**Indoor cast resin dry-type transformer, 1000 kVA, 10/0.4 kV**

**Who needs it and why**
- Factories and large buildings that want their substation indoors, close to the load, with no oil to leak or burn.
- It stands in a locked, dry room at up to 40 °C. No enclosure is needed.

**Ratings**
- Three-phase, 50 Hz, Dyn11, 1000 kVA continuous without forced air.
- IEC 60076-11, class F, 100 K winding rise, 75 kV impulse on the 10 kV side.
- Ratio adjustable with the supply off: two steps of 2.5% each way, each within 0.5%.
- Impedance 6%, within a tenth. Survives a bolted short circuit for 2 s.
- Losses: at most 2000 W unloaded, and 9000 W more at full load.

**Must fit**
- At most 1800 long, 1100 deep and 1850 mm high.
- At most 4000 kg, lifted by crane from above.
- Floor: four M16 anchors on 820 x 820 mm.
- Low-voltage side: 100 mm busbars, four M12 on a 50 mm square, for three phases and neutral.
- Opposite side: three 10 kV cables from below, with straight terminations and lugs for two M10, 30 mm apart.
- Station earth: lug with a 13 mm hole.
- Station temperature relay: takes one three-wire Pt100 per phase, and has a 230 V output that closes at 100 °C. Use it to relieve the windings in hot spells; no higher rating is wanted.

**Volume and cost**
- 300 a year.
- Works cost: aim for 24,000 euros. Most of it will be core steel and copper, so save there first.

**Our works**
- A transformer maker with a small steel shop.
- 60,000 euros for all new tooling.
- Two fitters and a 5 t crane build each unit.

## Design

## What the ratings demand

- High voltage (HV): 1000/(√3 × 10) = 57.7 A in the line, 33.3 A in each delta-connected coil.
- Low voltage (LV): 1000/(√3 × 0.4) = 1443 A at 231 V per coil.
- Short circuit: 1443/0.06 = 24 kA for 2 s, with a first peak of about 61 kA.
- Crane: 4000 kg with a factor of 1.5 is 59 kN.

With 15 LV turns, each turn has 15.4 V. The HV coil then needs 650 turns, and steps of 16 turns give 618, 634, 650, 666 and 682. All five ratios lie within 0.2% of nominal.

## Round limbs or oblong ones

| Choice | Option | Result |
|---|---|---|
| Coil shape | round, same core area and 165 mm radial build | coils alone reach 1800 mm; yokes need about 110 kg more steel; saves 1 to 2% of copper |
| | **oblong** | 525 mm pitch, 1610 mm overall |
| Core clamping | bolts through the yokes | a 20 mm hole in 170 mm raises 1.57 T to 1.78 T |
| | **bands and end rods** | sheets stay whole |
| LV conductor | parallel strips of 10 mm² | 85 strips to transpose |
| | **one full-height foil** | current spreads itself over the height |
| HV layers | full height, about 187 turns | two layers put 5.8 kV across their insulation |
| | **four short sections, up to 43 turns a layer** | 86 x 15.4 V = 1.3 kV |

The cost aim and the length limit both decide for the oblong coil. The limb is 170 wide and 282 deep in five steps. Its 45,660 mm² at 97% fill gives 1.57 T.

## Keeping 10 kV away from 400 V

The LV coil lies inside and the HV coil outside. They are 35.5 mm apart at the sides, with a 3 mm barrier standing in the gap. Adjacent castings stand 25 mm apart.

The LV foil is 850 x 1 mm, at 1.7 A/mm². It is wound in three packs of five turns with two 12 mm air ducts, which narrow to 8 mm at the front between the bars. The HV conductor is two 4 x 2.5 mm strips, also at 1.7 A/mm². Twenty-seven ducts pass up through each casting. They cut the heat flow from the HV surfaces from about 470 to 250 W/m².

At each tap the strip is drawn out as an unbroken loop and soldered to a brass insert, so no joint lies on the coil. Six inserts stand in two staggered columns. The link spans 66 mm and neighbours in a column are 70 mm apart, so nobody can short the turns between those two.

## Holding the coils in a short circuit

At 61 kA the field beside the LV coil is 4π × 10⁻⁷ × 15 × 61,000/0.85 = 1.35 T, which presses inward with 0.73 MPa. The outer pack takes five ninths of this, 0.40 MPa. Glass-fibre sticks no more than about 65 mm apart support it: 0.40 × 65²/12 over a 6 mm bonded pack is 24 MPa. Paired wedges and a packer pass the load to the limb, which is bound with glass tape. A metal binding would be a shorted turn.

Each coil end has four epoxy blocks with silicone pads. Screws in the upper clamps press each top block with 2.5 kN cold. The hot coil raises this to an estimated 4.3 kN.

## One load path from crane to floor

Two pairs of 140 x 55 x 8 channels squeeze the yokes. Six 80 x 12 tie plates join lower to upper. Shared evenly, each carries 59/6 = 9.8 kN from the crane and 5 kN from the screws. At the top this bears on a 24 mm pin over 9.5 mm: 65 MPa. The outer plates take somewhat more.

Four 20 mm lifting lugs have 28 mm eyes. So stiff a frame can hang on two opposite lugs; on slings leaning 30° each then sees 34 kN with the factor, 47 MPa beside the hole. The lean also bends the foot: a 12 mm lug with a 90 mm foot would reach 240 MPa, the yield of S235, and the clamp's 8 mm web under it twice that, as 5.7 kN pulls inward 84 mm above the web's backing. So the foot is 300 mm long and stands centred on the web, which sees 5.7 × 84 = 480 Nm over 300 × 8²/6 = 3200 mm³: 150 MPa, and about 170 MPa with the rest of the pull. The lug itself stays below 110 MPa. Hung on two lugs, the outer tie plate beside each lug takes up to 59/2 × 975/1050 = 27 kN, by its lever about the lug; with the screws' 5 kN its pin bears 140 MPa. At the bottom a 20 mm pin bears on the clamp's 8 mm web: 32,000/(20 × 8) = 200 MPa. Four posts join the lower clamps to two feet drilled for the 820 mm square. If the core hangs on the posts alone, each pulls with 7 kN on a clamp's flange, 22 mm from the web: over some 60 mm of plain flange that is 240 MPa. Two 8 mm ribs, 42 mm apart, therefore stand beside each post's bolt and tie the flange to the web. Even as a loose beam between them, under a 20 mm bolt head, the flange sees 7/4 × (42 - 10) = 56 Nm, which is 160 MPa beside the hole.

The yoke bands would close a turn round the yoke through the clamps, so their front ends sit in insulating bushes.

## Terminals, heat signals and the fan

LV bars of 100 x 10 step forward over the HV coil to pads with the 50 mm square. The neutral bar joins the inner foil ends. The HV terminals' pads slant outward by 30°, so cables from below pass clear of the coil's connections.

A Pt100 sits in the inner duct of each LV coil, in a well bonded to the foil on the side away from the fan, so it follows the hotter part of the winding. One bought cross-flow fan under the HV side runs from the relay's output.

## How 300 a year are made

Stock sections and laser-cut plate need no dies, which leaves the tooling money for moulds. The 140 x 55 x 8 channel is not a standard rolled size (UPN 140 is 140 x 60 x 7): before release, clamps and feet must be redrawn for a stock one and their stresses worked out again. A cold-formed channel would be round at the corners on which the lugs stand.

| Pieces | Material | Process and what it asks |
|---|---|---|
| Clamps, feet | S235 channel | saw, drill; constant section |
| Tie plates | S235 flat | saw, drill |
| Lugs, ribs; brackets | S235 plate | laser; bend with inside radius 6 |
| Posts, pins | S235 bar | turn |
| Yoke bands; studs | stainless 304 | saw; turn and slot |
| Core | grain-oriented steel, 0.27 | shear, stack; mitres with a five-step lap |
| LV coil | copper foil, prepreg film | wind, cure |
| HV coil | copper strip, glass, epoxy | wind, vacuum cast; straight ducts for the mould's bars |
| Blocks, insulators | epoxy | cast in moulds; 1° draft on the blocks |
| Liners; bushes | G10 laminate | saw; turn |
| LV bars, neutral | copper flat bar | saw, drill, bend the cranked ones, tin |
| HV links | copper tube | bend, flatten ends |
| Covers | silicone | mould |

Fan, sensors, terminal boxes, shrink sleeves and fasteners are bought.

## Coils in before the top yoke

1. Weld the frame parts; wind and cast the coils.
2. Stack lower yoke and limbs lying down, against the feet; fit tie plates, bands and lower clamps; bind the limbs.
3. Set bottom blocks, pads and barriers.
4. Lower the HV coils, then the LV coils, whose cranked bars would not pass an HV bore. Drive the wedges.
5. Add top blocks, lace in the upper yoke, fit the upper clamps, press the coils, then tighten the tie bolts.
6. Fit the neutral bar, insulators, links, fan, sensors and covers.

## Check against the brief

| Target | Verdict |
|---|---|
| 1800 x 1100 x 1850 mm | met: 1610 x 981 x 1675, over feet, links and pads |
| 4000 kg | met by estimate: core 1.9 t, windings 1.0 t, rest 0.65 t; to be weighed |
| Lifted from above | met by the sums above: 200 MPa at the lower pins and about 170 MPa in the clamp when two lugs carry all, and 160 MPa in its flange when the core hangs on the posts alone, all below the yield of 235 MPa with the factor of 1.5; the lift is to be tested |
| Ratio steps within 0.5% | met: 0.2% at worst |
| Dyn11 | by the delta links and neutral bar; to be tested |
| Impedance 6% | estimated 5.9%; to be tested |
| Load loss 9000 W | LV 3.0 kW and HV 4.3 kW at 120 °C; stray losses bring it to an estimated 8.1 kW; to be tested |
| No-load loss 2000 W | estimated 1.8 kW; to be tested |
| IEC 60076-11: 1000 kVA without forced air, class F, 100 K rise | to be tested; the standard's rise already allows for air at 40 °C |
| 75 kV impulse | to be tested; HV terminal seats stand 145 mm from their brackets |
| Short circuit, 2 s | heating about 11 K in the foil; forces to be tested |
| Floor, busbar, cable and earth joints | met: 18 mm holes on 820 x 820 for M16; 13.5 mm holes on a 50 mm square for M12; two 11 mm holes 30 mm apart for M10; an M12 stud for the 13 mm lug |
| Pt100 signals | met, one per phase |
| Relief in hot spells | fan fitted; effect to be tested |
| 300 a year, two fitters, 5 t crane | crane met, at 4 t or less; fitters' hours, and the moulds needed for 900 HV castings a year, are still to be worked out |
| 24,000 euros, 60,000 euros tooling | not costed; oblong coils, stock sections and laser-cut plate serve both, but materials, hours and moulds must be priced before release |

Weak spots I accept:
- The fan blows on the rear only, so it supports no overload. That would need a second fan in front.
- The resin surface counts as live, and only air and resin part the phases; the locked room is essential.
- Changing the ratio means setting three links by hand, all alike.
- Replacing a coil means taking off the upper clamps and yoke and breaking out the LV coil's wedges, which are set in resin. An HV coil comes off only after the LV coil inside it.

design.py (build123d, millimetres) builds the pieces and their assembly, and ends with product, the parts list, where each made piece names the folder of its shop programs. Its other words: bodies: what moves as one, the first standing still; joins: how the copies of a body hold; joints: a tree, each at 0 in the pose drawn; order: each copy with the way it comes from, and how far; show: about six seconds of the product at work; yearly: how many are made in a year; spec: the ratings, loads, sizes and flows of such a product; drives: what moves each axis; harnesses: wires and cables with their ends, holds and runs, cut to length. Part 1 of 4:

FILE: design.py
"""Three-phase cast resin dry-type transformer, 1000 kVA, 10/0.4 kV, Dyn11. The low-voltage (LV) side faces -y."""
import math
from collections import namedtuple

from build123d import *


FRONT, REAR = -1, 1
SIDES = (FRONT, REAR)
PITCH = 525
PHASE_X = (-PITCH, 0, PITCH)  # phases C, B, A
ON_BASE = (Align.CENTER, Align.CENTER, Align.MIN)
HANGING = (Align.CENTER, Align.CENTER, Align.MAX)

# Ratings and conductors
KVA, HZ, HV_VOLTS, LV_VOLTS = 1000, 50, 10000, 400
LV_TURNS, LV_FOIL = 15, (850, 1)
HV_TURNS, HV_HALF_TURNS = 650, 341  # in circuit at the middle tap; wound in each half, which is tapped at 325 and 309
HV_STRIP, HV_STRANDS = (4, 2.5), 2  # one strip on the other; 16 turns to 70 mm, and 43 to a layer

# Standard parts, by thread size
CLEAR = {4: 4.5, 8: 9, 10: 11, 12: 13.5, 16: 17.5}
THREAD_PITCH = {4: 0.7, 8: 1.25, 10: 1.5, 12: 1.75, 16: 2}
TAP_DRILL, TAP_RUNOUT = {4: 3.3, 8: 6.8, 10: 8.5, 12: 10.2, 16: 14}, {10: 2.5, 12: 3}
THREAD_CHAMFER = {12: 1.2, 16: 1.5}
HEXAGON = {8: (13, 5.3, 6.8), 10: (16, 6.4, 8.4), 12: (18, 7.5, 10.8), 16: (24, 10, 14.8)}  # flats, head, nut
WASHER = {8: (8.4, 16, 1.6), 12: (13, 24, 2.5), 16: (17, 30, 3)}  # ISO 7089
CONICAL = {10: (10.5, 23, 2.5), 12: (13, 29, 3)}  # DIN 6796, pressed flat
SERRATED = {4: (4.3, 8, 0.5), 8: (8.4, 15, 0.8), 12: (13, 20.5, 1), 16: (17, 26, 1.2)}  # DIN 6798 A
SERRATED_TEETH = {4: 11, 8: 14, 12: 16, 16: 18}
THIN_NUT_H = 8  # ISO 4035, M16
RIVET_D, RIVET_HOLE, RIVET_HEAD_D, RIVET_HEAD_H = 4, 4.2, 7, 2.4
SERRATED_T = {d: sizes[2] for d, sizes in SERRATED.items()}
WASHER_T = {d: sizes[2] for d, sizes in WASHER.items()}
CONICAL_T = {d: sizes[2] for d, sizes in CONICAL.items()}

# Machined edges and holes
EDGE_BREAK, DRILL_ANGLE, MOUTH_CHAMFER = 0.5, 140, 0.25
DRILL_POINT = 1 / math.tan(math.radians(DRILL_ANGLE / 2))  # of the drill's radius

# Feet and clamps
CHANNEL_H, CHANNEL_B, CHANNEL_T = 140, 55, 8
FOOT_X, FOOT_L = 410, 930
ANCHOR_Y, ANCHOR_D = 410, 18  # M16 anchors on 820 x 820
POST_D, POST_H, POST_Y, POST_CHAMFER = 45, 60, 185, 1
POST_THREAD = 24
RIB_W, RIB_H, RIB_T, RIB_TOE, RIB_TIP, RIB_CORNER, RIB_PITCH = 42, 100, 8, 20, 10, 12, 50  # a pair beside each foot bolt, with room for a ring spanner
CLAMP_L = 1610
WEB_Y = 155  # back of each clamp
TROUGH_Y, TIP_Y = WEB_Y + CHANNEL_T, WEB_Y + CHANNEL_B
LOWER_Z, UPPER_Z = CHANNEL_B + POST_H + CHANNEL_H / 2, 1395  # axes of the yokes and clamps
YOKE_Z, YOKE_SPAN = (LOWER_Z, UPPER_Z), UPPER_Z - LOWER_Z
SEAT_Z, SOFFIT_Z, TOP_Z = LOWER_Z + CHANNEL_H / 2, UPPER_Z - CHANNEL_H / 2, UPPER_Z + CHANNEL_H / 2
ROD_X, ROD_Z, ROD_STAGGER = 665, 35, 30
LOWER_RODS = [(s * ROD_X, z) for s in (-1, 1) for z in (ROD_Z, -ROD_Z)]
UPPER_RODS = [(s * x, z) for s in (-1, 1) for x, z in ((ROD_X, ROD_Z), (ROD_X + ROD_STAGGER, -ROD_Z))]
ROD_L, ROD_SLEEVE_D, ROD_SLEEVE_BORE, ROD_SLEEVE_L = 410, 20, 16.4, 2 * WEB_Y - 1  # sleeves are sawn 1 short of the gap measured on the pressed yoke
FAN_HOLE_D, FAN_HOLE_PITCH = 12, 180
END_HOLE_D, END_HOLE_X = 11, 790
LOWER_END_HOLES, UPPER_END_HOLES = (40, -20), (15, -35)
BRACKET_W, BRACKET_T, BRACKET_R, BRACKET_LAP, BRACKET_Y = 70, 5, 6, 10, 245
LIFT_X, LIFT_W, LIFT_T, LIFT_TOE, LIFT_EYE_Z, LIFT_R, LIFT_HOLE = 450, 300, 20, 15, 45, 32, 28  # a 4.75 t shackle hangs clear over the yoke
EARTH_X, EARTH_BOSS_D, EARTH_BOSS_H, EARTH_STUD_L, EARTH_THREAD = 735, 35, 15, 30, 27  # stud M12
ANGLE_T, ANGLE_R = 5, 6  # sheet and bend of the plate carrier and the fan brackets

# Rating plate, on a carrier across the left end of the upper clamps
PLATE_Y, PLATE_W, PLATE_H, PLATE_T, PLATE_R, PLATE_EDGE = -35, 200, 125, 1, 4, 8
PLATE_HOLES = [(a * (PLATE_W / 2 - PLATE_EDGE), b * (PLATE_H / 2 - PLATE_EDGE)) for a in (-1, 1) for b in (-1, 1)]
CARRIER_X, CARRIER_H, CARRIER_L = -800, 135, 225
CARRIER_FOOT, CARRIER_BOLT_AT, CARRIER_BOLT_PITCH = 75, 60, 80

# Core: sheet width, and half the stack up to that packet; 1.57 T at 15.4 V a turn
CORE_STEPS = [(170, 108), (160, 122), (130, 133), (110, 137), (90, 141)]
(CORE_W, MAIN_PACKET_Y), CORE_Y, SHEET_T = CORE_STEPS[0], CORE_STEPS[-1][1], 0.27
CORE_LAPS, LAP_SHEETS = (0, 4, 8, -8, -4), 2  # five-step lap, sheared and laid two sheets to a step
BOOK_T = 12  # the solid shows one step for each book of sheets
CORE_BOOKS = [(CORE_W, y) for y in range(BOOK_T, MAIN_PACKET_Y + 1, BOOK_T)] + CORE_STEPS[1:]

# Tie plates, yoke bands and their insulation. Bands and rods are drawn up to 5 kN each (16 N m), 0.2 MPa on the yoke
TIE_W, TIE_T, TIE_END = 80, 12, 45
# At the top a fitted pin of the clamp carries coil pressure and crane load, 14.8 kN when hoisted by all four lugs and up to 32 kN by two; the M16 over it (60 N m) only keeps the plate on the pin
CLAMP_PIN_D, CLAMP_PIN_L, CLAMP_PIN_HOLE, CLAMP_PIN_Z = 24, TIE_T - 1, 24.25, -40
SPIGOT_D, SPIGOT_HOLE, SPIGOT_BEVEL = 19.95, 20, 3  # the pin's end in the web
TIE_BOND_Z = 40  # over the pin, an M12 bonds each rear plate to the earthed clamp
TIE_L, TIE_THREADS = YOKE_SPAN + 2 * TIE_END, [(TIE_BOND_Z, 12), (YOKE_SPAN, 16)]
TIE_LINER_W, TIE_LINER_T = CORE_STEPS[-1][0], WEB_Y - TIE_T - CORE_Y
TIE_PIN_D, TIE_PIN_L, TIE_PIN_HOLE, TIE_PIN_CHAMFER = 20, 23, 20.5, 1.5
TIE_PIN_SINK, TIE_PIN_HEAD_D, TIE_PIN_PRESS = 26, 25, 0.05  # countersink, head and interference
TIE_PIN_SHANK = TIE_PIN_D + TIE_PIN_PRESS
CLAMP_LINER_L, CLAMP_LINER_H, CLAMP_LINER_T = 420, 90, WEB_Y - CORE_Y
BAND_X = (-PITCH / 2, PITCH / 2)
BAND_W, BAND_T, BAND_L = 40, 3, 296
BAND_LINER_W, BAND_LINER_T = 50, 6
BAND_Z = CORE_W / 2 + BAND_LINER_T + BAND_T / 2  # from the yoke's axis
STUD_D, STUD_TIP_Y, STUD_L, STUD_THREAD = 16, 198, 80, 35
STUD_SLOT_W, STUD_SLOT_L = BAND_T + 0.2, 30
LUG_R, LUG_HOLE, LUG_T = 19, 20, 12
BUSH_D, BUSH_BORE, BUSH_FLANGE_D, BUSH_FLANGE_T = LUG_HOLE - 0.4, 16.5, 32, 3
FOOT_LINER_W, FOOT_LINER_L, FOOT_LINER_T = 130, 310, 5
BEARER_W, BEARER_L = 100, 2 * MAIN_PACKET_Y
BEARER_H = LOWER_Z - CORE_W / 2 - CHANNEL_B - FOOT_LINER_T
BANDAGE_T, BANDAGE_H = 2, 890
STRAP_X, STRAP_Y, STRAP_W, STRAP_T, STRAP_R, STRAP_TUCK = 150, 90, 30, 0.5, 1, 40
STRAP_BOLT_Y, STRAP_END, STRAP_RISE = 185, 15, 4

# High-voltage (HV) coils: two half circles with a straight between them
COIL_Z, COIL_H, COIL_R, COIL_ARC_Y = 330, 910, 250, 70
COIL_TOP, COIL_MID = COIL_Z + COIL_H, COIL_Z + COIL_H / 2
COIL_CHAMFER = 2
HV_BORE_R, HV_COVER, HV_BUILD = 192, 4, 13  # bore, resin over the winding, and the winding on each side of the ducts
HV_PACKS = [(r, r + HV_BUILD) for r in (HV_BORE_R + HV_COVER, COIL_R - HV_COVER - HV_BUILD)]
# Between the two layers of a pack stand up to 86 turns: 0.66 kV/mm in service, and 15 kV/mm at three times their share of the impulse
INTERLEAF_T, INTERLEAF_MARGIN = 2, 5
HV_LAYER_T = (HV_BUILD - INTERLEAF_T) / 2
HV_LAYERS = [(r, r + HV_LAYER_T) for inner, outer in HV_PACKS for r in (inner, outer - HV_LAYER_T)]
HV_SECTION_H, HV_SECTION_GAP, HV_TAP_GAP, HV_CROSSOVER = 188, 19, 30, 8
HV_FLOORS = [HV_TAP_GAP / 2 + k * (HV_SECTION_H + HV_SECTION_GAP) for k in range(2)]
END_TURN_AT = 2.5  # from the end of a layer to the middle of its last turn
END_TURN_Z = HV_FLOORS[1] + HV_SECTION_H - END_TURN_AT
OUTER_MESH_T, MESH_H = 1.5, 870  # the open weave of meshes and interleaves, which the resin soaks through, is drawn solid
OUTER_MESH_ROOM = OUTER_MESH_T + 0.04  # as drawn in the casting; the resin fills it
MESH_NOSE_W, MESH_NOSE_Y = 120, 339  # over the tails
CROSSING_W, CROSSING_PAD_W = 16, 22  # the slit in the inner duct mesh through which the strip crosses, and the pad on each side
TAIL_D, TAIL_BEND_R = 7.2, 10  # the four strips of a loop, drawn round as they are swaged at the tip
TAIL_ROOT_X, TAIL_LANE_X, TAIL_LANE_Y = 95, 56, 333  # where a tail leaves its turn, and the lane behind the terminal panel
HV_DUCT_R = (HV_BORE_R + COIL_R) / 2
HV_DUCT_WALLS = (HV_PACKS[0][1] + HV_COVER, HV_PACKS[1][0] - HV_COVER)
HV_DUCT_W = HV_DUCT_WALLS[1] - HV_DUCT_WALLS[0]
HV_DUCT_L, HV_DUCT_ANGLE, HV_DUCT_PITCH = 44, 15, 62
PANEL_Y, PANEL_W = 355, 105
INSULATOR_L, INSULATOR_CORE_D, INSULATOR_D, COLLAR_L, COLLAR_EDGE_R = 145, 56, 78, 24, 4
INSULATOR_SHEDS = (9, 10, 5)  # count, pitch, thickness
INSERT_SUNK = 0.5  # in the insulator's foot, so that the bolt draws the whole foot onto the bracket
LINE_Y, TAP_Y = BRACKET_Y + INSULATOR_L, 380  # contact faces
LINE_Z = 355  # line terminals, each way from the coil's middle
TAP_COUNT, TAP_PITCH, TAP_SPAN = 6, 70, 66  # the link is too short for two taps of one column, whose turns it would short
TAP_X = math.sqrt(TAP_SPAN ** 2 - (TAP_PITCH / 2) ** 2) / 2
TAPS = [(TAP_X * (1 if k % 2 else -1), ((TAP_COUNT - 1) / 2 - k) * TAP_PITCH / 2) for k in range(TAP_COUNT)]
PIVOT_TAP, LINKED_TAP = TAPS[2], TAPS[3]
TURRET_FOOT_D, TURRET_TOP_D, INSERT_PROUD = 40, 32, 2
INSERT_D, INSERT_L, INSERT_THREAD, INSERT_SOCKET, INSERT_EDGE_R = 22, 36, 20, 9, 2
KEY_GROOVE_W, KEY_GROOVE_DEPTH = 4, 1.5
TAIL_SOCKET_D = TAIL_D + 0.05
TAP_LINK_W, TAP_LINK_T, TAP_LINK_HOLE = 26, 4, 10.5
TUBE_D, TUBE_WALL, TUBE_SLEEVE_D, TUBE_BEND_R = 14, 2.5, 17, 45
PALM_L, PALM_END, PALM_T, PALM_TAPER = 44, 18, 2 * TUBE_WALL, 1.2 * TUBE_D
PALM_W = math.pi * (TUBE_D - TUBE_WALL) / 2 + TUBE_WALL
ROUND_FROM = PALM_L - PALM_END + PALM_TAPER  # from the bolt to where the tube is round
VENT_D, VENT_AT = 3, 50  # under the sleeve
LINK_CRANK_AT, LINK_CRANK = 90, 115
LINK_SLOT = 5  # the delta links' holes are this much longer than wide, to follow the coils
BOW_ANGLE, BOW_R = 50, 110
TERMINAL_W, TERMINAL_T, TERMINAL_R, TERMINAL_EDGE, TERMINAL_PITCH = 30, 5, 4, 15, 30  # bar end 30
TERMINAL_RISE, TERMINAL_REACH, TERMINAL_PAD, TERMINAL_SLANT, TERMINAL_BEND_R = 90, 50, 80, 30, 6
BARRIER_R, BARRIER_T = 177, 3
SIGN_W, SIGN_H, SIGN_Z, SIGN_T, SIGN_R = 125, 105, 1060, 0.5, 3
MARKER_D, MARKER_Z = 32, 1530

# Silicone covers of the coils' terminals; heights are from the contact face
COVER_WALL, COVER_SKIRT, COVER_EDGE_R, COVER_HEADROOM = 3, 18, 5, 1
COVER_GRIP_D = 16.5  # a collar inside each cup stretches over the corners of the bolt's head (ISO 4017 M10: 17.77 at least)
BOOT_D, BOOT_ARM_L, BOOT_ARM_D, BOOT_CUFF_L = 50, 65, 29, 15
BOOT_MOUTH = 120  # each arm is open below by this angle, and snaps over the tube's sleeve
LINK_COVER_D, LINK_COVER_WAIST, LINK_COVER_WAIST_H = 46, 34, 11
TAP_CAP_D, TAP_CAP_H, TAP_CAP_STEM_D, TAP_CAP_STEM_L, TAP_CAP_EDGE_R = 24, 12, 10.3, 12, 2

# LV coils: three packs of five turns of foil, about the centres of the HV coil's arcs and 35 clear of its bore all round
LV_R, LV_FLAT_Y = 113, 173
FOIL_H, FOIL_T = LV_FOIL[0], LV_FOIL[1] + 0.2  # with its layer insulation, a prepreg film that bonds the turns
LV_PACK, LV_DUCT, FORMER_T = LV_TURNS / 3 * FOIL_T, 12, 3
LV_PACKS = [k * (LV_PACK + LV_DUCT) for k in range(3)]
LV_BUILD = LV_PACKS[-1] + LV_PACK
LV_DUCT_R = [LV_R + t - LV_DUCT / 2 for t in LV_PACKS[1:]]
SEAL_H = (COIL_H - FOIL_H) / 2
WRAP_T, WRAP_H, FOIL_CROSSING = 1.5, 880, 30
STICK_W, STICK_R = 8, 2
LV_FLATS = [LV_FLAT_Y + k * (LV_PACK + STICK_W) for k in range(3)]  # between the bars the sticks lie on their sides
LV_FLAT_DUCTS, LV_FRONT_Y = [y - STICK_W / 2 for y in LV_FLATS[1:]], LV_FLATS[-1] + LV_PACK

# Sticks, wedges and packer carry the 0.7 MPa of a short circuit from pack to pack and onto the limb
STICK_ANGLES = {FRONT: (0, 22.5, 45, 135, 157.5, 180), REAR: range(0, 181, 20)}
FLAT_STICK_XS, SIDE_STICK_Y = (-44, -16, 16, 44), 23
WEDGE_GAP, WEDGE_W, WEDGE_TIP = LV_R - FORMER_T - CORE_W / 2 - BANDAGE_T, 20, 3
WEDGE_T, WEDGE_YS = WEDGE_GAP - WEDGE_TIP, (SIDE_STICK_Y, COIL_ARC_Y - WEDGE_W / 2)
WEDGE_SLOPE = (WEDGE_T - WEDGE_TIP) / BANDAGE_H

# LV bars
BAR_W, BAR_T, BAR_EDGE_R, BAR_BEND_R, BAR_HOLE_PITCH, SLEEVE_T = 100, 10, 1, 15, 50, 1
PACKER_T = LV_FLAT_Y - BAR_T - FORMER_T - WEB_Y - BANDAGE_T  # between the limb and the former, behind the riser
CRANK_ANGLE = 15
STANDOFF_L, STANDOFF_CORE_D, STANDOFF_D, STANDOFF_SHEDS, SPACER_Z = 51, 32, 40, (3, 15, 7), 1440
SOCKET_D, LV_SOCKET_L, LV_SOCKET_THREAD, HV_SOCKET_L = 20, 22, 15.5, 40  # inserts of the insulators
BAR_STUD_L, BAR_STUD_IN = 45, 13
SUPPORT_HOLE = CLEAR[12]  # wide for M10, so that the insulators can follow the pressed coil
SLEEVE_WINDOW = 24  # cut after shrinking, so that insert and washer bear on the copper
RISER_Y = BRACKET_Y + STANDOFF_L + BAR_T / 2
PHASE_Y = RISER_Y + BAR_T + STANDOFF_L
NEUTRAL_Y, NEUTRAL_Z, NEUTRAL_L = RISER_Y - BAR_T, 1525, 1160
PAD_TOP, PHASE_SLEEVE_TOP, RISER_SLEEVE_TOP, SLEEVE_FOOT = 1675, 1570, 1470, COIL_TOP + 3
PHASE_CRANK = (LV_FRONT_Y + BAR_T / 2, PHASE_Y, 1305)  # y in the coil, y above it, z of the outer knee
RISER_CRANK = (LV_FLAT_Y - BAR_T / 2, RISER_Y, 1325)
BAR_FOOT, RISER_TOP = COIL_Z + SEAL_H, NEUTRAL_Z + BAR_W / 2
PHASE_SUPPORTS, RISER_SUPPORTS = (SPACER_Z,), (UPPER_Z, SPACER_Z)
PAD_HOLES = [(a * BAR_HOLE_PITCH / 2, b * BAR_HOLE_PITCH / 2) for a in (-1, 1) for b in (-1, 1)]
NEUTRAL_PADS = (*PHASE_X, PITCH / 2)  # one for each riser, and the terminal

# Coil blocks: radii from the centre of the coil's arc
BLOCK_ANGLE, BLOCK_W, BLOCK_FROM, BLOCK_TO, BLOCK_EDGE_R = 42, 60, LV_R, 260, 3
BLOCK_DRAFT = 1
PAD_T, PAD_TO, PAD_PLAY = 5, 248, 0.25  # 40 Shore A, drawn as cut; the screws squeeze each pad by about 0.7
BOTTOM_BLOCK_H, TOP_BLOCK_H = COIL_Z - PAD_T - SEAT_Z, 38
LIP_H, LIP_PLAY, LIP_LEAD_IN = 15, 2, 4  # the play takes the casting's tolerance and its growth when hot
TAB_FROM, TAB_TO, TAB_W, TAB_H, TAB_R, TAB_LEAD_IN, GROOVE_DEPTH, GROOVE_PLAY = 157, 189, 36, 19, 5, 3, 17, 0.4
PRESS_R, PRESS_SCREW_L = 175, 70  # each screw is set to 2.5 kN (6 N m), and reaches 4.3 kN on the hot coil
PRESS_X = PRESS_R * math.cos(math.radians(BLOCK_ANGLE))
PRESS_Y = COIL_ARC_Y + PRESS_R * math.sin(math.radians(BLOCK_ANGLE))
PRESS_XS = [x + s * PRESS_X for x in PHASE_X for s in (-1, 1)]
DISC_D, DISC_T, DISC_SOCKET_D, DISC_SOCKET = 35, 8, 12.5, 2
BLOCK_PIN_D, BLOCK_PIN_L, BLOCK_PIN_SOCKET, MOULDED_PLAY = 10, 24, 18, 0.5

# Temperature sensors, and the terminal boxes for them and for the fan in the rear clamps
# A well lies in the front half of each inner LV duct, between the yokes, where the coil is hottest and the core keeps the fan's air off
WELL_W, WELL_BORE, WELL_DEPTH, WELL_PLUG_D, WELL_PLUG_L = 24, 6.2, 150, 6, 20
WELL_L, SENSOR_Y = WELL_DEPTH + WELL_PLUG_L, (STICK_W + WELL_W) / 2 - COIL_ARC_Y
WINDOW_SIDES = (1, -1, -1)  # of each limb
PROBE_D, PROBE_L = 4, 50  # it drops down the well on its lead, and is short enough to draw out under the yoke
SENSOR_LEAD_Z, SENSOR_LEAD_YS, SENSOR_LEAD_OFF = 1290, (0, 90), 2  # the lead runs to the rear along the limb's head
GROMMET_Y, GROMMET_HOLE, GROMMET_D, GROMMET_BEAD_D, GROMMET_BORE, GROMMET_LIP = 185, 13, 17, 14.5, 2.7, 2
BRIDGE_XS, FAN_BRIDGE_X = (440, 305, 170, -85, -220, -355, -610), -635
BRIDGE_L, BRIDGE_W, BRIDGE_H, BRIDGE_T, BRIDGE_R, BRIDGE_FOOT = 36, 15, 18, 2, 2, 20
BOX_X, BOX_W, BOX_H, BOX_DEEP, BOX_WALL, BOX_CORNER_R, LID_THREAD = -760, 80, 110, 75, 4, 6, 12
LID_HOLES = [(a * (BOX_W / 2 - BOX_CORNER_R), b * (BOX_H / 2 - BOX_CORNER_R)) for a in (-1, 1) for b in (-1, 1)]
LOOM_H, OUTLET_H = 21, 61  # inlet and outlet, from the web
GLANDS = {12: (15, 16.7, 22), 16: (19, 21.2, 25)}  # flats, cap, height
LOOM_D, FAN_CABLE_D, OUTLET_CABLE_D = 4.2, 5.7, 9
STRIP_X, STRIP_W, STRIP_H, STRIP_EAR, STRIP_EAR_L, STRIP_EAR_HOLE, STRIP_PITCH = -6, 18, 16, 4, 11, 6, 8
STRIP_SCREW_D, STRIP_SCREW_SUNK, SENSOR_WAYS, FAN_WAYS = 4.4, 3, 9, 3
STRIP_HOLES = {ways: [(STRIP_X, s * (ways * STRIP_PITCH / 2 + STRIP_EAR_HOLE)) for s in (-1, 1)] for ways in (SENSOR_WAYS, FAN_WAYS)}
BOND_HOLE, RING_T = (-22, 38), 0.8  # the screw that bonds a box to the frame, and the ring terminal of the fan's earth core
SENSOR_BOX_HOLES, FAN_BOX_HOLES = ([*STRIP_HOLES[ways], BOND_HOLE] for ways in (SENSOR_WAYS, FAN_WAYS))

# Cross-flow fan under the HV side; its section is given as (y, z) from the impeller's axis
FAN_Y, FAN_Z, FAN_L, FAN_SHEET, FAN_FLANGE = 305, 140, 1090, 2, 18
FAN_END_PLATE = [(-75, -75), (85, -75), (85, 60), (-35, 98), (-75, 98)]
SCROLL, SKIRT = [(-22, -58), (76, 0), (60, 62)], [(66, -26), (66, -69)]
TONGUE = [(-15, 62), (-35, 92)]
GRILLE, GRILLE_SLOTS, GRILLE_SLOT_L = [TONGUE[-1], SCROLL[-1]], 108, 88
FAN_RAIL_D, GUARD_PITCH, GUARD_GAP = 8, 10, 7.5
INLET_GUARD, INLET_BARS, INLET_RIBS = [SCROLL[0], (-72, 10), TONGUE[-1]], 19, 3
MOTOR_D, MOTOR_L, MOTOR_EDGE_R = 90, 55, 12
MOTOR_OUTLET_X, MOTOR_OUTLET_Y, MOTOR_OUTLET_D = -580, -53, 14
IMPELLER_D, IMPELLER_L, IMPELLER_DISCS, BLADES, BLADE_T = 110, 1056, 9, 24, 1
BLADE = [(41, 0), (48, 1.5), (53.5, 6.5)]  # curved forward
FAN_BORE, FAN_PLAY, FAN_JOURNAL, FAN_BEARING_D, FAN_BEARING_L = 10, 0.05, 10, 45, 14
FAN_BRACKET_H, FAN_BRACKET_L, FAN_BRACKET_FOOT = 90, 93, 45
FAN_BOLT_Y, FAN_BOLT_AT, FAN_BOLT_PITCH, FAN_NUT_D, FAN_NUT_L, FAN_NUT_THREAD = 243, 30, 60, 14, 13, 11
FAN_SCREW_D, FAN_SCREW_H, FAN_FLANGE_HOLE, FAN_FLANGE_EDGE = 7, 2.5, 7, 12
FAN_RPM, FAN_AMPS = 1400, 0.4


# ---------------------------------------------------------------- Sketches and shapes that several pieces share

def oblong(radius):
    with BuildSketch() as outline:
        SlotCenterToCenter(2 * COIL_ARC_Y, 2 * radius, rotation=90)
    return outline.sketch


def oblong_ring(inner, outer):
    with BuildSketch() as ring:
        add(oblong(outer))
        add(oblong(inner), mode=Mode.SUBTRACT)
    return ring.sketch


def nosed_oblong(radius, arc_y, nose_w, nose_y):
    """An oblong with a flat nose toward +y, whose flanks run tangent into the arc."""
    corner = Vector(nose_w / 2, nose_y - arc_y)
    angle = math.atan2(corner.Y, corner.X) - math.acos(radius / corner.length)
    x, y = radius * math.cos(angle), arc_y + radius * math.sin(angle)
    with BuildSketch() as outline:
        with BuildLine():
            CenterArc((0, -arc_y), radius, 180, 180)
            for s in (-1, 1):
                Line((s * radius, -arc_y), (s * radius, arc_y))
                RadiusArc((s * radius, arc_y), (s * x, y), -s * radius)
            Polyline((x, y), (nose_w / 2, nose_y), (-nose_w / 2, nose_y), (-x, y))
        make_face()
    return outline.sketch


def lv_outline(radius, flat_y):
    """A layer of the LV coil: an oblong with a flat in front, as wide as the bars."""
    flat = flat_y - COIL_ARC_Y
    blend_r = (radius ** 2 - flat ** 2 - (BAR_W / 2) ** 2) / (2 * (radius - flat))
    with BuildSketch() as outline:
        if blend_r > 0:
            add(oblong(radius))
            with Locations((0, -flat_y)):
                Rectangle(PITCH, PITCH, align=(Align.CENTER, Align.MAX), mode=Mode.SUBTRACT)
            fillet(outline.vertices().group_by(Axis.Y)[0], blend_r)
        else:
            # The bar's edges stand out of the arc, and the layer is drawn over them
            add(nosed_oblong(radius - BAR_EDGE_R, COIL_ARC_Y, BAR_W - 2 * BAR_EDGE_R, flat_y - BAR_EDGE_R), rotation=180)
            offset(amount=BAR_EDGE_R)
    return outline.sketch


def lv_ring(radius, flat_y, thickness):
    """What is wound onto that layer."""
    layer = lv_outline(radius, flat_y)
    with BuildSketch() as ring:
        add(layer)
        offset(amount=thickness)
        add(layer, mode=Mode.SUBTRACT)
    return ring.sketch


def lv_pack(k):
    return lv_ring(LV_R + LV_PACKS[k], LV_FLATS[k], LV_PACK)


def round_the_arc(side, radius, angle):
    """A place on a coil's front or rear arc, with x pointing outward."""
    return Pos(0, side * COIL_ARC_Y) * Rot(0, 0, side * angle) * Pos(radius, 0)


def facing(side, x, y, z):
    """A place y out from the middle plane on that side, with z pointing outward."""
    return Pos(x, side * y, z) * Rot(-90 * side, 0, 0)


def heading(dx, dz):
    """Turns a piece on the HV side so that its x runs that way."""
    return Rot(0, 0, math.degrees(math.atan2(-dz, dx)))


def channel_section(side):
    """The back lies on x = 0, and the flanges point to that side."""
    with BuildSketch() as section:
        with Locations((side * CHANNEL_B / 2, 0)):
            Rectangle(CHANNEL_B, CHANNEL_H)
        with Locations((side * (CHANNEL_B / 2 + CHANNEL_T), 0)):
            Rectangle(CHANNEL_B, CHANNEL_H - 2 * CHANNEL_T, mode=Mode.SUBTRACT)
    return section.sketch


def slab(length, width, height):
    with BuildPart() as piece:
        Box(length, width, height, align=ON_BASE)
    return piece.part


def tube(bore, outside, length):
    with BuildPart() as piece:
        with BuildSketch():
            Circle(outside / 2)
            Circle(bore / 2, mode=Mode.SUBTRACT)
        extrude(amount=length)
    return piece.part


def strip_section(width, thickness, edge_r=0):
    with BuildSketch() as section:
        Rectangle(width, thickness)
        if edge_r:
            fillet(section.vertices(), edge_r)
    return section.sketch


def bent_strip(corners, radius, width, thickness, edge_r=0):
    """A strip whose middle runs through the corners (y, z), on that radius."""
    with BuildPart() as strip:
        with BuildLine(Plane.YZ) as middle:
            FilletPolyline(*corners, radius=radius)
        start, second = (Vector(0, y, z) for y, z in corners[:2])
        with BuildSketch(Plane(start, x_dir=(1, 0, 0), z_dir=second - start)):
            add(strip_section(width, thickness, edge_r))
        sweep(path=middle.wire())
    return strip.part


def blind_hole(d, depth):
    """What a drill takes out under z = 0; depth is that of the full diameter."""
    with BuildPart() as hole:
        with BuildSketch(Plane.XZ):
            Polygon((0, 0), (0, -depth - DRILL_POINT * d / 2), (d / 2, -depth), (d / 2, 0), align=None)
        revolve(axis=Axis.Z)
    return hole.part


def blind_thread(d, depth):
    """A tapped hole under z = 0, countersunk, with the tap drill running on past the thread."""
    with BuildPart() as hole:
        add(blind_hole(TAP_DRILL[d], depth + TAP_RUNOUT[d]))
        Cylinder(d / 2, depth, align=HANGING)
        Cone(d / 2, d / 2 + MOUTH_CHAMFER, MOUTH_CHAMFER, align=HANGING)
    return hole.part


# ---------------------------------------------------------------- Frame

def make_foot():
    with BuildPart() as foot:
        with BuildSketch(Plane.XZ):
            add(channel_section(FRONT), rotation=90)
        extrude(amount=FOOT_L / 2, both=True)
        with GridLocations(0, 2 * ANCHOR_Y, 1, 2):
            Hole(ANCHOR_D / 2)
    return foot.part


def make_post():
    with BuildPart() as post:
        Cylinder(POST_D / 2, POST_H, align=ON_BASE)
        chamfer(post.edges().filter_by(GeomType.CIRCLE), POST_CHAMFER)
        with Locations((0, 0, POST_H)):
            add(blind_thread(12, POST_THREAD), mode=Mode.SUBTRACT)
    return post.part


def make_post_rib():
    """Ties a lower clamp's flange to its web beside a foot bolt; the cut corner clears the channel's root."""
    with BuildPart() as rib:
        with BuildSketch(Plane.YZ):
            Polygon((-RIB_CORNER, 0), (-RIB_W, 0), (-RIB_W, RIB_TOE), (-RIB_TIP, RIB_H), (0, RIB_H), (0, RIB_CORNER), align=None)
        extrude(amount=RIB_T / 2, both=True)
    return rib.part


# A hole in a clamp. Across is z from the middle of the web, or, in a flange, y from the middle of the core
Drilled = namedtuple("Drilled", "x across d tapped", defaults=[False])


def lower_clamp_holes(web=()):
    rods = [Drilled(x, z, CLEAR[16]) for x, z in LOWER_RODS]
    tie_pins = [Drilled(x, 0, TIE_PIN_HOLE) for x in PHASE_X]
    posts = [Drilled(s * FOOT_X, POST_Y, CLEAR[12]) for s in (-1, 1)]
    fans = [Drilled(s * FOOT_X + t * FAN_HOLE_PITCH / 2, POST_Y, FAN_HOLE_D) for s in (-1, 1) for t in (-1, 1)]
    return [*rods, *tie_pins, *web], posts + fans, [Drilled(x, PRESS_Y, BLOCK_PIN_D) for x in PRESS_XS]


def upper_clamp_holes(web=(), lower_flange=(), upper_flange=()):
    rods = [Drilled(x, z, CLEAR[16]) for x, z in UPPER_RODS]
    ties = [hole for x in PHASE_X for hole in (Drilled(x, 0, CLEAR[16]), Drilled(x, CLAMP_PIN_Z, SPIGOT_HOLE))]
    screws = [Drilled(x, PRESS_Y, 12, tapped=True) for x in PRESS_XS]
    return [*rods, *ties, *web], [*screws, *lower_flange], upper_flange


FAN_BRACKET_HOLES = [(a * (FAN_L / 2 + FAN_BOLT_AT), b * FAN_BOLT_PITCH / 2) for a in (-1, 1) for b in (-1, 1)]
CARRIER_HOLES = [(CARRIER_X + CARRIER_BOLT_AT, b * CARRIER_BOLT_PITCH / 2) for b in (-1, 1)]
LOWER_FRONT_HOLES = lower_clamp_holes()
LOWER_REAR_HOLES = lower_clamp_holes(web=[Drilled(END_HOLE_X, z, END_HOLE_D) for z in LOWER_END_HOLES]
                                     + [Drilled(x, TIE_BOND_Z, CLEAR[12]) for x in PHASE_X]
                                     + [Drilled(x, z, 8, tapped=True) for x, z in FAN_BRACKET_HOLES]
                                     + [Drilled(BOX_X + x, -y, 4, tapped=True) for x, y in FAN_BOX_HOLES])
UPPER_FRONT_HOLES = upper_clamp_holes(web=[Drilled(END_HOLE_X, z, END_HOLE_D) for z in UPPER_END_HOLES]
                                      + [Drilled(x, z, 8, tapped=True) for x, z in CARRIER_HOLES])
UPPER_REAR_HOLES = upper_clamp_holes(web=[Drilled(BOX_X + x, -y, 4, tapped=True) for x, y in SENSOR_BOX_HOLES],
                                     lower_flange=[Drilled(x, GROMMET_Y, GROMMET_HOLE) for x in PHASE_X],
                                     upper_flange=[Drilled(STRAP_X, STRAP_BOLT_Y, 8, tapped=True)])


def clamp(side, web, lower_flange, upper_flange):
    """A clamp with its back on y = 0."""
    with BuildPart() as channel:
        with BuildSketch(Plane.YZ):
            add(channel_section(side))
        extrude(amount=CLAMP_L / 2, both=True)
        with BuildSketch(Plane.XZ):
            for hole in web:
                with Locations((hole.x, hole.across)):
                    Circle(hole.d / 2)
        extrude(amount=CHANNEL_T, both=True, mode=Mode.SUBTRACT)
        for way, holes in ((-1, lower_flange), (1, upper_flange)):
            if holes:
                with BuildSketch():
                    for hole in holes:
                        with Locations((hole.x, side * (hole.across - WEB_Y))):
                            Circle(hole.d / 2)
                extrude(amount=way * CHANNEL_H / 2, mode=Mode.SUBTRACT)
    return channel.part


def make_lower_front_clamp():
    return clamp(FRONT, *LOWER_FRONT_HOLES)


def make_lower_rear_clamp():
    return clamp(REAR, *LOWER_REAR_HOLES)


def make_upper_front_clamp():
    return clamp(FRONT, *UPPER_FRONT_HOLES)


def make_upper_rear_clamp():
    return clamp(REAR, *UPPER_REAR_HOLES)


def lug(foot, eye_height, radius, hole, thickness):
    """A plate with a round head about the origin, and its foot toward -y."""
    with BuildPart() as plate:
        with BuildSketch():
            with BuildLine():
                Polyline((-radius, 0), (-foot / 2, -eye_height), (foot / 2, -eye_height), (radius, 0))
                CenterArc((0, 0), radius, 0, 180)
            make_face()
            Circle(hole / 2, mode=Mode.SUBTRACT)
        extrude(amount=thickness)
    return plate.part


def band_lug(hole):
    return lug(2 * LUG_R, BAND_Z - CHANNEL_H / 2, LUG_R, hole, LUG_T)


def make_band_lug():
    return band_lug(LUG_HOLE)


def make_band_earthing_lug():
    """Its face is left bare under the washer, so that each band is earthed at its rear end."""
    return band_lug(CLEAR[STUD_D])


def make_lifting_lug():
    """Its long foot stands centred on the clamp's web, and spreads the pull of a leaning sling along it."""
    with BuildPart() as plate:
        add(lug(LIFT_W, LIFT_EYE_Z - LIFT_TOE, LIFT_R, LIFT_HOLE, LIFT_T))
        with Locations((0, LIFT_TOE / 2 - LIFT_EYE_Z)):
            Box(LIFT_W, LIFT_TOE, LIFT_T, align=ON_BASE)
    return plate.part


def bracket_corners():
    """A U whose legs lie on the clamp's two flanges; the insulator's seat is y = 0."""
    leg = BRACKET_Y - TIP_Y + BRACKET_LAP
    low, high = -CHANNEL_H / 2 + CHANNEL_T + BRACKET_T / 2, CHANNEL_H / 2 + BRACKET_T / 2
    return [(leg, low), (BRACKET_T / 2, low), (BRACKET_T / 2, high), (leg, high)]


def make_insulator_bracket():
    with BuildPart() as bracket:
        add(bent_strip(bracket_corners(), BRACKET_R + BRACKET_T / 2, BRACKET_W, BRACKET_T))
        with Locations(Plane.XZ):
            Hole(SUPPORT_HOLE / 2)
    return bracket.part


def make_earth_boss():
    """Stud M12 for the station's earth lug, which sits on the plain shank where the thread runs out."""
    with BuildPart() as boss:
        Cylinder(EARTH_BOSS_D / 2, EARTH_BOSS_H, align=ON_BASE)
        chamfer(boss.edges().filter_by(GeomType.CIRCLE), EDGE_BREAK)
        with Locations((0, 0, EARTH_BOSS_H)):
            Cylinder(12 / 2, EARTH_STUD_L, align=ON_BASE)
        chamfer(boss.edges().sort_by(Axis.Z)[-1], THREAD_CHAMFER[12])
    return boss.part


def angle_corners(foot, leg):
    return [(foot, ANGLE_T / 2), (ANGLE_T / 2, ANGLE_T / 2), (ANGLE_T / 2, leg)]


def sheet_angle(foot, leg, width, bolt_at, bolt_pitch):
    """The heel lies along x. The foot runs along y and takes two M8 bolts, and the leg stands on y = 0."""
    with BuildPart() as angle:
        add(bent_strip(angle_corners(foot, leg), ANGLE_R + ANGLE_T / 2, width, ANGLE_T))
        with Locations((0, bolt_at)):
            with GridLocations(bolt_pitch, 0, 2, 1):
                Hole(CLEAR[8] / 2)
    return angle.part


def make_fan_bracket():
    with BuildPart() as bracket:
        add(sheet_angle(FAN_BRACKET_FOOT, FAN_BRACKET_L, FAN_BRACKET_H, FAN_BOLT_AT, FAN_BOLT_PITCH))
        with Locations([facing(REAR, s * FAN_BOLT_PITCH / 2, 0, FAN_BOLT_Y - TROUGH_Y) for s in (-1, 1)]):
            Hole(CLEAR[8] / 2)
    return bracket.part


def make_plate_carrier():
    with BuildPart() as carrier:
        add(sheet_angle(CARRIER_FOOT, CARRIER_L, CARRIER_H, CARRIER_BOLT_AT, CARRIER_BOLT_PITCH))
        with Locations([facing(REAR, up, 0, WEB_Y + PLATE_Y + along) for along, up in PLATE_HOLES]):
            Hole(RIVET_HOLE / 2)
    return carrier.part


def make_rating_plate():
    with BuildPart() as plate:
        with BuildSketch():
            RectangleRounded(PLATE_W, PLATE_H, PLATE_R)
            with Locations(PLATE_HOLES):
                Circle(RIVET_HOLE / 2, mode=Mode.SUBTRACT)
        extrude(amount=PLATE_T)
    return plate.part


def make_tie_plate():
    """Its own pin, at the origin, enters the lower clamp, and the upper clamp's pin enters it. Tapped M12 for the earth bond and M16 for the tie bolt."""
    with BuildPart() as plate:
        with BuildSketch():
            with Locations((0, YOKE_SPAN / 2)):
                Rectangle(TIE_W, TIE_L)
            for z, d in [*TIE_THREADS, (YOKE_SPAN + CLAMP_PIN_Z, CLAMP_PIN_HOLE)]:
                with Locations((0, z)):
                    Circle(d / 2, mode=Mode.SUBTRACT)
        extrude(amount=TIE_T)
        with Locations(Rot(180, 0, 0)):
            CounterSinkHole(TIE_PIN_D / 2, TIE_PIN_SINK / 2, counter_sink_angle=90)
    return plate.part


def tie_pin_profile():
    """Diameter and height of each corner, from the tip to the head."""
    cone = [(d, (TIE_PIN_SINK - d) / 2) for d in (TIE_PIN_SHANK, TIE_PIN_HEAD_D)]
    return [(TIE_PIN_SHANK - 2 * TIE_PIN_CHAMFER, TIE_PIN_L), (TIE_PIN_SHANK, TIE_PIN_L - TIE_PIN_CHAMFER), *cone, (TIE_PIN_HEAD_D, 0)]


def make_tie_pin():
    """Pressed through the tie plate from behind; its countersunk head is then shut in by the limb."""
    with BuildPart() as pin:
        with BuildSketch(Plane.XZ):
            Polygon((0, 0), *[(d / 2, z) for d, z in reversed(tie_pin_profile())], (0, TIE_PIN_L), align=None)
        revolve(axis=Axis.Z)
    return pin.part


def make_clamp_pin():
    """Its shoulder, z = 0, lies on the back of an upper clamp. The bevel is welded full from the trough, ground flush and painted over."""
    with BuildPart() as pin:
        Cylinder(CLAMP_PIN_D / 2, CLAMP_PIN_L, align=HANGING)
        Cylinder(SPIGOT_D / 2, CHANNEL_T, align=ON_BASE)
        chamfer(pin.edges().sort_by(Axis.Z)[0], TIE_PIN_CHAMFER)
        chamfer(pin.edges().sort_by(Axis.Z)[-1], SPIGOT_BEVEL)
    return pin.part


def make_yoke_band():
    return slab(BAND_W, BAND_L, BAND_T)


def make_band_stud():
    """M16, slotted to sit astride the band."""
    with BuildPart() as stud:
        Cylinder(STUD_D / 2, STUD_L, align=ON_BASE)
        chamfer(stud.edges().filter_by(GeomType.CIRCLE), THREAD_CHAMFER[STUD_D])
        Box(STUD_D, STUD_SLOT_W, STUD_SLOT_L, align=ON_BASE, mode=Mode.SUBTRACT)
    return stud.part


def make_band_bush():
    """Insulates a band's front end, so that bands and clamps close no turn round the yoke."""
    with BuildPart() as bush:
        Cylinder(BUSH_FLANGE_D / 2, BUSH_FLANGE_T, align=HANGING)
        Cylinder(BUSH_D / 2, LUG_T, align=ON_BASE)
        chamfer(bush.edges().sort_by(Axis.Z)[-1], EDGE_BREAK)
        Hole(BUSH_BORE / 2)
    return bush.part


def make_rod_sleeve():
    return tube(ROD_SLEEVE_BORE, ROD_SLEEVE_D, ROD_SLEEVE_L)


# ---------------------------------------------------------------- Core

def stacked(sheet):
    """A stepped stack along y; sheet(h, lap) gives the corners (x, z) of a sheet that is 2 h wide, with its joints shifted by lap."""
    faces = [0] + [depth for _, depth in CORE_BOOKS]
    with BuildPart() as stack:
        for k, (width, depth) in enumerate(CORE_BOOKS):
            with BuildSketch(Plane.XZ.offset(faces[k])):
                Polygon(*sheet(width / 2, CORE_LAPS[k % len(CORE_LAPS)]), align=None)
            extrude(amount=depth - faces[k])
        mirror(about=Plane.XZ)
    return stack.part


def outer_limb_sheet(h, lap):
    return [(h, lap - h), (h, lap + YOKE_SPAN + h), (-h, lap + YOKE_SPAN - h), (-h, lap + h)]


def centre_limb_sheet(h, lap):
    return [(lap, 0), (h, h - lap), (h, YOKE_SPAN - h - lap), (-lap, YOKE_SPAN), (-h, YOKE_SPAN - h + lap), (-h, h + lap)]


def yoke_sheet(h, lap):
    return [(lap - PITCH - h, -h), (lap + PITCH + h, -h), (lap + PITCH - h, h), (lap + h, h), (lap, 0), (lap - h, h), (lap - PITCH + h, h)]


def make_outer_limb():
    return stacked(outer_limb_sheet)


def make_centre_limb():
    return stacked(centre_limb_sheet)


def make_lower_yoke():
    return stacked(yoke_sheet)


def make_upper_yoke():
    with BuildPart() as yoke:
        add(make_lower_yoke(), rotation=(0, 180, 0))
        with Locations((STRAP_X, STRAP_Y, CORE_W / 2)):
            Box(STRAP_W, STRAP_T, STRAP_TUCK, align=HANGING, mode=Mode.SUBTRACT)
    return yoke.part


def strap_corners():
    """Out of the sheets, over the yoke's steps, and down onto the clamp's flange."""
    over, seat = CORE_W / 2 + STRAP_RISE, CHANNEL_H / 2 + STRAP_T / 2
    return [(STRAP_Y, CORE_W / 2 - STRAP_TUCK), (STRAP_Y, over), (CORE_Y, over), (TROUGH_Y, seat), (STRAP_BOLT_Y + STRAP_END, seat)]


def make_earth_strap():
    with BuildPart() as strap:
        add(bent_strip(strap_corners(), STRAP_R + STRAP_T / 2, STRAP_W, STRAP_T))
        with Locations((0, STRAP_BOLT_Y, CHANNEL_H / 2)):
            Hole(CLEAR[8] / 2)
    return strap.part


def make_tie_liner():
    return slab(TIE_LINER_W, TIE_L, TIE_LINER_T)


def make_clamp_liner():
    return slab(CLAMP_LINER_H, CLAMP_LINER_L, CLAMP_LINER_T)


def make_band_liner():
    return slab(BAND_LINER_W, BEARER_L, BAND_LINER_T)


def make_foot_liner():
    return slab(FOOT_LINER_W, FOOT_LINER_L, FOOT_LINER_T)


def make_yoke_bearer():
    return slab(BEARER_W, BEARER_L, BEARER_H)

def make_limb_bandage():
    """Glass tape drawn tight over the corners of the limb and its tie plates."""
    quarter = [(width / 2, depth) for width, depth in CORE_STEPS[:2]] + [(TIE_W / 2, WEB_Y)]
    half = quarter + [(-x, y) for x, y in reversed(quarter)]
    corners = half + [(-x, -y) for x, y in half]
    with BuildPart() as bandage:
        with BuildSketch():
            Polygon(*corners, align=None)
            offset(amount=BANDAGE_T)
            Polygon(*corners, align=None, mode=Mode.SUBTRACT)
        extrude(amount=BANDAGE_H / 2, both=True)
    return bandage.part


def make_limb_wedge():
    """Used in pairs: one is bonded to the limb, tip up, and the other is driven down between it and the coil, wet with resin."""
    with BuildPart() as wedge:
        with BuildSketch(Plane.XZ):
            Polygon((0, 0), (WEDGE_T, 0), (WEDGE_TIP, BANDAGE_H), (0, BANDAGE_H), align=None)
        extrude(amount=WEDGE_W / 2, both=True)
    return wedge.part


def make_limb_packer():
    """The rear wedges draw the coil's flat onto it."""
    return slab(TIE_W, BANDAGE_H, PACKER_T)


# ---------------------------------------------------------------- Coil blocks

def coil_room(corners):
    """A ring of that section (radius, z) about the centre of the coil's arc, as a block sees it."""
    with BuildPart() as room:
        with BuildSketch(Plane.YZ.offset(-PRESS_R)):
            Polygon(*corners, align=None)
        revolve(axis=Axis((-PRESS_R, 0, 0), (0, 0, 1)))
    return room.part


def led_in(radius, floor, top, lead_in):
    """The corners (radius, z) up a drafted wall whose top is chamfered; the wall leans outward, or inward if lead_in is negative."""
    knee = top - abs(lead_in)
    lean = math.copysign(knee - floor, lead_in) * math.tan(math.radians(BLOCK_DRAFT))
    return [(radius, floor), (radius + lean, knee), (radius + lean + lead_in, top)]


def block(height):
    """The pad's seat is z = 0 and the pin or screw stands at the origin. The lip holds the HV coil, the tab parts the coils, and its groove takes the barrier."""
    with BuildPart() as piece:
        with BuildSketch(Plane.XY.offset(-height)):
            with Locations(((BLOCK_FROM + BLOCK_TO) / 2 - PRESS_R, 0)):
                RectangleRounded(BLOCK_TO - BLOCK_FROM, BLOCK_W, BLOCK_EDGE_R)
        extrude(amount=height + LIP_H)
        # The mould parts at the top of the lip
        draft(piece.faces().filter_by(Axis.Z, reverse=True), Plane.XY, -BLOCK_DRAFT)
        add(coil_room([(0, 0), *led_in(COIL_R + LIP_PLAY, 0, LIP_H, LIP_LEAD_IN), (0, LIP_H)]), mode=Mode.SUBTRACT)
        with BuildSketch():
            with Locations(((TAB_FROM + TAB_TO) / 2 - PRESS_R, 0)):
                RectangleRounded(TAB_TO - TAB_FROM, TAB_W, TAB_R)
        extrude(amount=TAB_H, taper=BLOCK_DRAFT)
        chamfer(piece.edges().group_by(Axis.Z)[-1], TAB_LEAD_IN)
        outer = led_in(BARRIER_R + GROOVE_PLAY, TAB_H - GROOVE_DEPTH, TAB_H, TAB_LEAD_IN)
        inner = led_in(BARRIER_R - BARRIER_T - GROOVE_PLAY, TAB_H - GROOVE_DEPTH, TAB_H, -TAB_LEAD_IN)
        add(coil_room(outer + inner[::-1]), mode=Mode.SUBTRACT)
    return piece.part


def make_bottom_block():
    with BuildPart() as piece:
        add(block(BOTTOM_BLOCK_H))
        with Locations((0, 0, -BOTTOM_BLOCK_H)):
            Cylinder((BLOCK_PIN_D + MOULDED_PLAY) / 2, BLOCK_PIN_SOCKET, align=ON_BASE, mode=Mode.SUBTRACT)
    return piece.part


def make_top_block():
    with BuildPart() as piece:
        add(block(TOP_BLOCK_H))
        with Locations((0, 0, -TOP_BLOCK_H)):
            Cylinder((DISC_D + MOULDED_PLAY) / 2, DISC_T, align=ON_BASE, mode=Mode.SUBTRACT)
    return piece.part


def make_block_pad():
    with BuildPart() as pad:
        with BuildSketch():
            with Locations(((BLOCK_FROM + PAD_TO) / 2 - PRESS_R, 0)):
                RectangleRounded(PAD_TO - BLOCK_FROM, BLOCK_W, BLOCK_EDGE_R)
            with Locations(((TAB_FROM + TAB_TO) / 2 - PRESS_R, 0)):
                RectangleRounded(TAB_TO - TAB_FROM + 2 * PAD_PLAY, TAB_W + 2 * PAD_PLAY, TAB_R, mode=Mode.SUBTRACT)
        extrude(amount=PAD_T)
    return pad.part


def make_pressure_plate():
    with BuildPart() as disc:
        Cylinder(DISC_D / 2, DISC_T, align=HANGING)
        chamfer(disc.edges().filter_by(GeomType.CIRCLE), EDGE_BREAK)
        Hole(DISC_SOCKET_D / 2, DISC_SOCKET)
    return disc.part


# ---------------------------------------------------------------- LV coils and bars

def make_lv_former():
    with BuildPart() as former:
        extrude(lv_ring(LV_R - FORMER_T, LV_FLAT_Y - BAR_T - FORMER_T, FORMER_T), COIL_H / 2, both=True)
    return former.part


def make_lv_winding():
    with BuildPart() as winding:
        with BuildSketch():
            for k in range(len(LV_PACKS)):
                add(lv_pack(k))
            # The foil crosses each duct between the two bars
            with Locations([(0, -y) for y in LV_FLAT_DUCTS]):
                Rectangle(2 * (STICK_W + LV_PACK), FOIL_T, rotation=FOIL_CROSSING)
        extrude(amount=FOIL_H / 2, both=True)
    return winding.part


def make_lv_wrap():
    """Glass tape round the last turn, which also binds the phase bar to the coil."""
    with BuildPart() as wrap:
        extrude(lv_ring(LV_R + LV_BUILD, LV_FRONT_Y + BAR_T, WRAP_T), WRAP_H / 2, both=True)
    return wrap.part


def end_seal(pack):
    """A strip of glass prepreg as thick as the foil, wound in beside it between the margins of the layer insulation. Cured, it carries the blocks' pressure."""
    with BuildPart() as seal:
        extrude(lv_pack(pack), SEAL_H, dir=(0, 0, 1))
    return seal.part


def make_inner_end_seal():
    return end_seal(0)


def make_middle_end_seal():
    return end_seal(1)


def make_outer_end_seal():
    return end_seal(2)


def make_duct_stick():
    with BuildPart() as stick:
        with BuildSketch():
            RectangleRounded(LV_DUCT, STICK_W, STICK_R)
        extrude(amount=COIL_H)
    return stick.part


def make_barrier():
    """It stands between the pads, as the coils do, and stays off the floors of the blocks' grooves."""
    with BuildPart() as barrier:
        extrude(oblong_ring(BARRIER_R - BARRIER_T, BARRIER_R), COIL_H / 2, both=True)
    return barrier.part


def crank_corners(crank, foot, top):
    """A bar rises out of the LV coil and steps forward over the HV coil; its origin is on the floor under the limb."""
    inner, outer, knee = crank
    drop = (outer - inner) * math.tan(math.radians(CRANK_ANGLE))
    return [(-inner, foot), (-inner, knee - drop), (-outer, knee), (-outer, top)]


def cranked(crank, foot, top, cover=0):
    return bent_strip(crank_corners(crank, foot, top), BAR_BEND_R + BAR_T / 2, BAR_W + 2 * cover, BAR_T + 2 * cover, BAR_EDGE_R + cover)


def lv_bar(crank, top, supports):
    with BuildPart() as bar:
        add(cranked(crank, BAR_FOOT, top))
        with BuildSketch(Plane.XZ.offset(crank[1])):
            with Locations((0, top - BAR_W / 2)):
                with Locations(PAD_HOLES):
                    Circle(CLEAR[12] / 2)
            with Locations([(0, z) for z in supports]):
                Circle(SUPPORT_HOLE / 2)
        extrude(amount=BAR_T, both=True, mode=Mode.SUBTRACT)
    return bar.part


def bar_sleeve(crank, top, supports):
    with BuildPart() as sleeve:
        add(cranked(crank, SLEEVE_FOOT, top, SLEEVE_T))
        add(cranked(crank, BAR_FOOT, PAD_TOP), mode=Mode.SUBTRACT)
        with Locations([facing(FRONT, 0, crank[1], z) for z in supports]):
            Hole(SLEEVE_WINDOW / 2)
    return sleeve.part


def make_phase_bar():
    return lv_bar(PHASE_CRANK, PAD_TOP, PHASE_SUPPORTS)


def make_neutral_riser():
    return lv_bar(RISER_CRANK, RISER_TOP, RISER_SUPPORTS)


def make_phase_sleeve():
    return bar_sleeve(PHASE_CRANK, PHASE_SLEEVE_TOP, PHASE_SUPPORTS)


def make_riser_sleeve():
    return bar_sleeve(RISER_CRANK, RISER_SLEEVE_TOP, RISER_SUPPORTS)


def make_neutral_bar():
    with BuildPart() as bar:
        with BuildSketch(Plane.YZ):
            add(strip_section(BAR_W, BAR_T, BAR_EDGE_R))
        extrude(amount=NEUTRAL_L / 2, both=True)
        with Locations([(x, 0) for x in NEUTRAL_PADS]):
            with Locations(PAD_HOLES):
                Hole(CLEAR[12] / 2)
    return bar.part
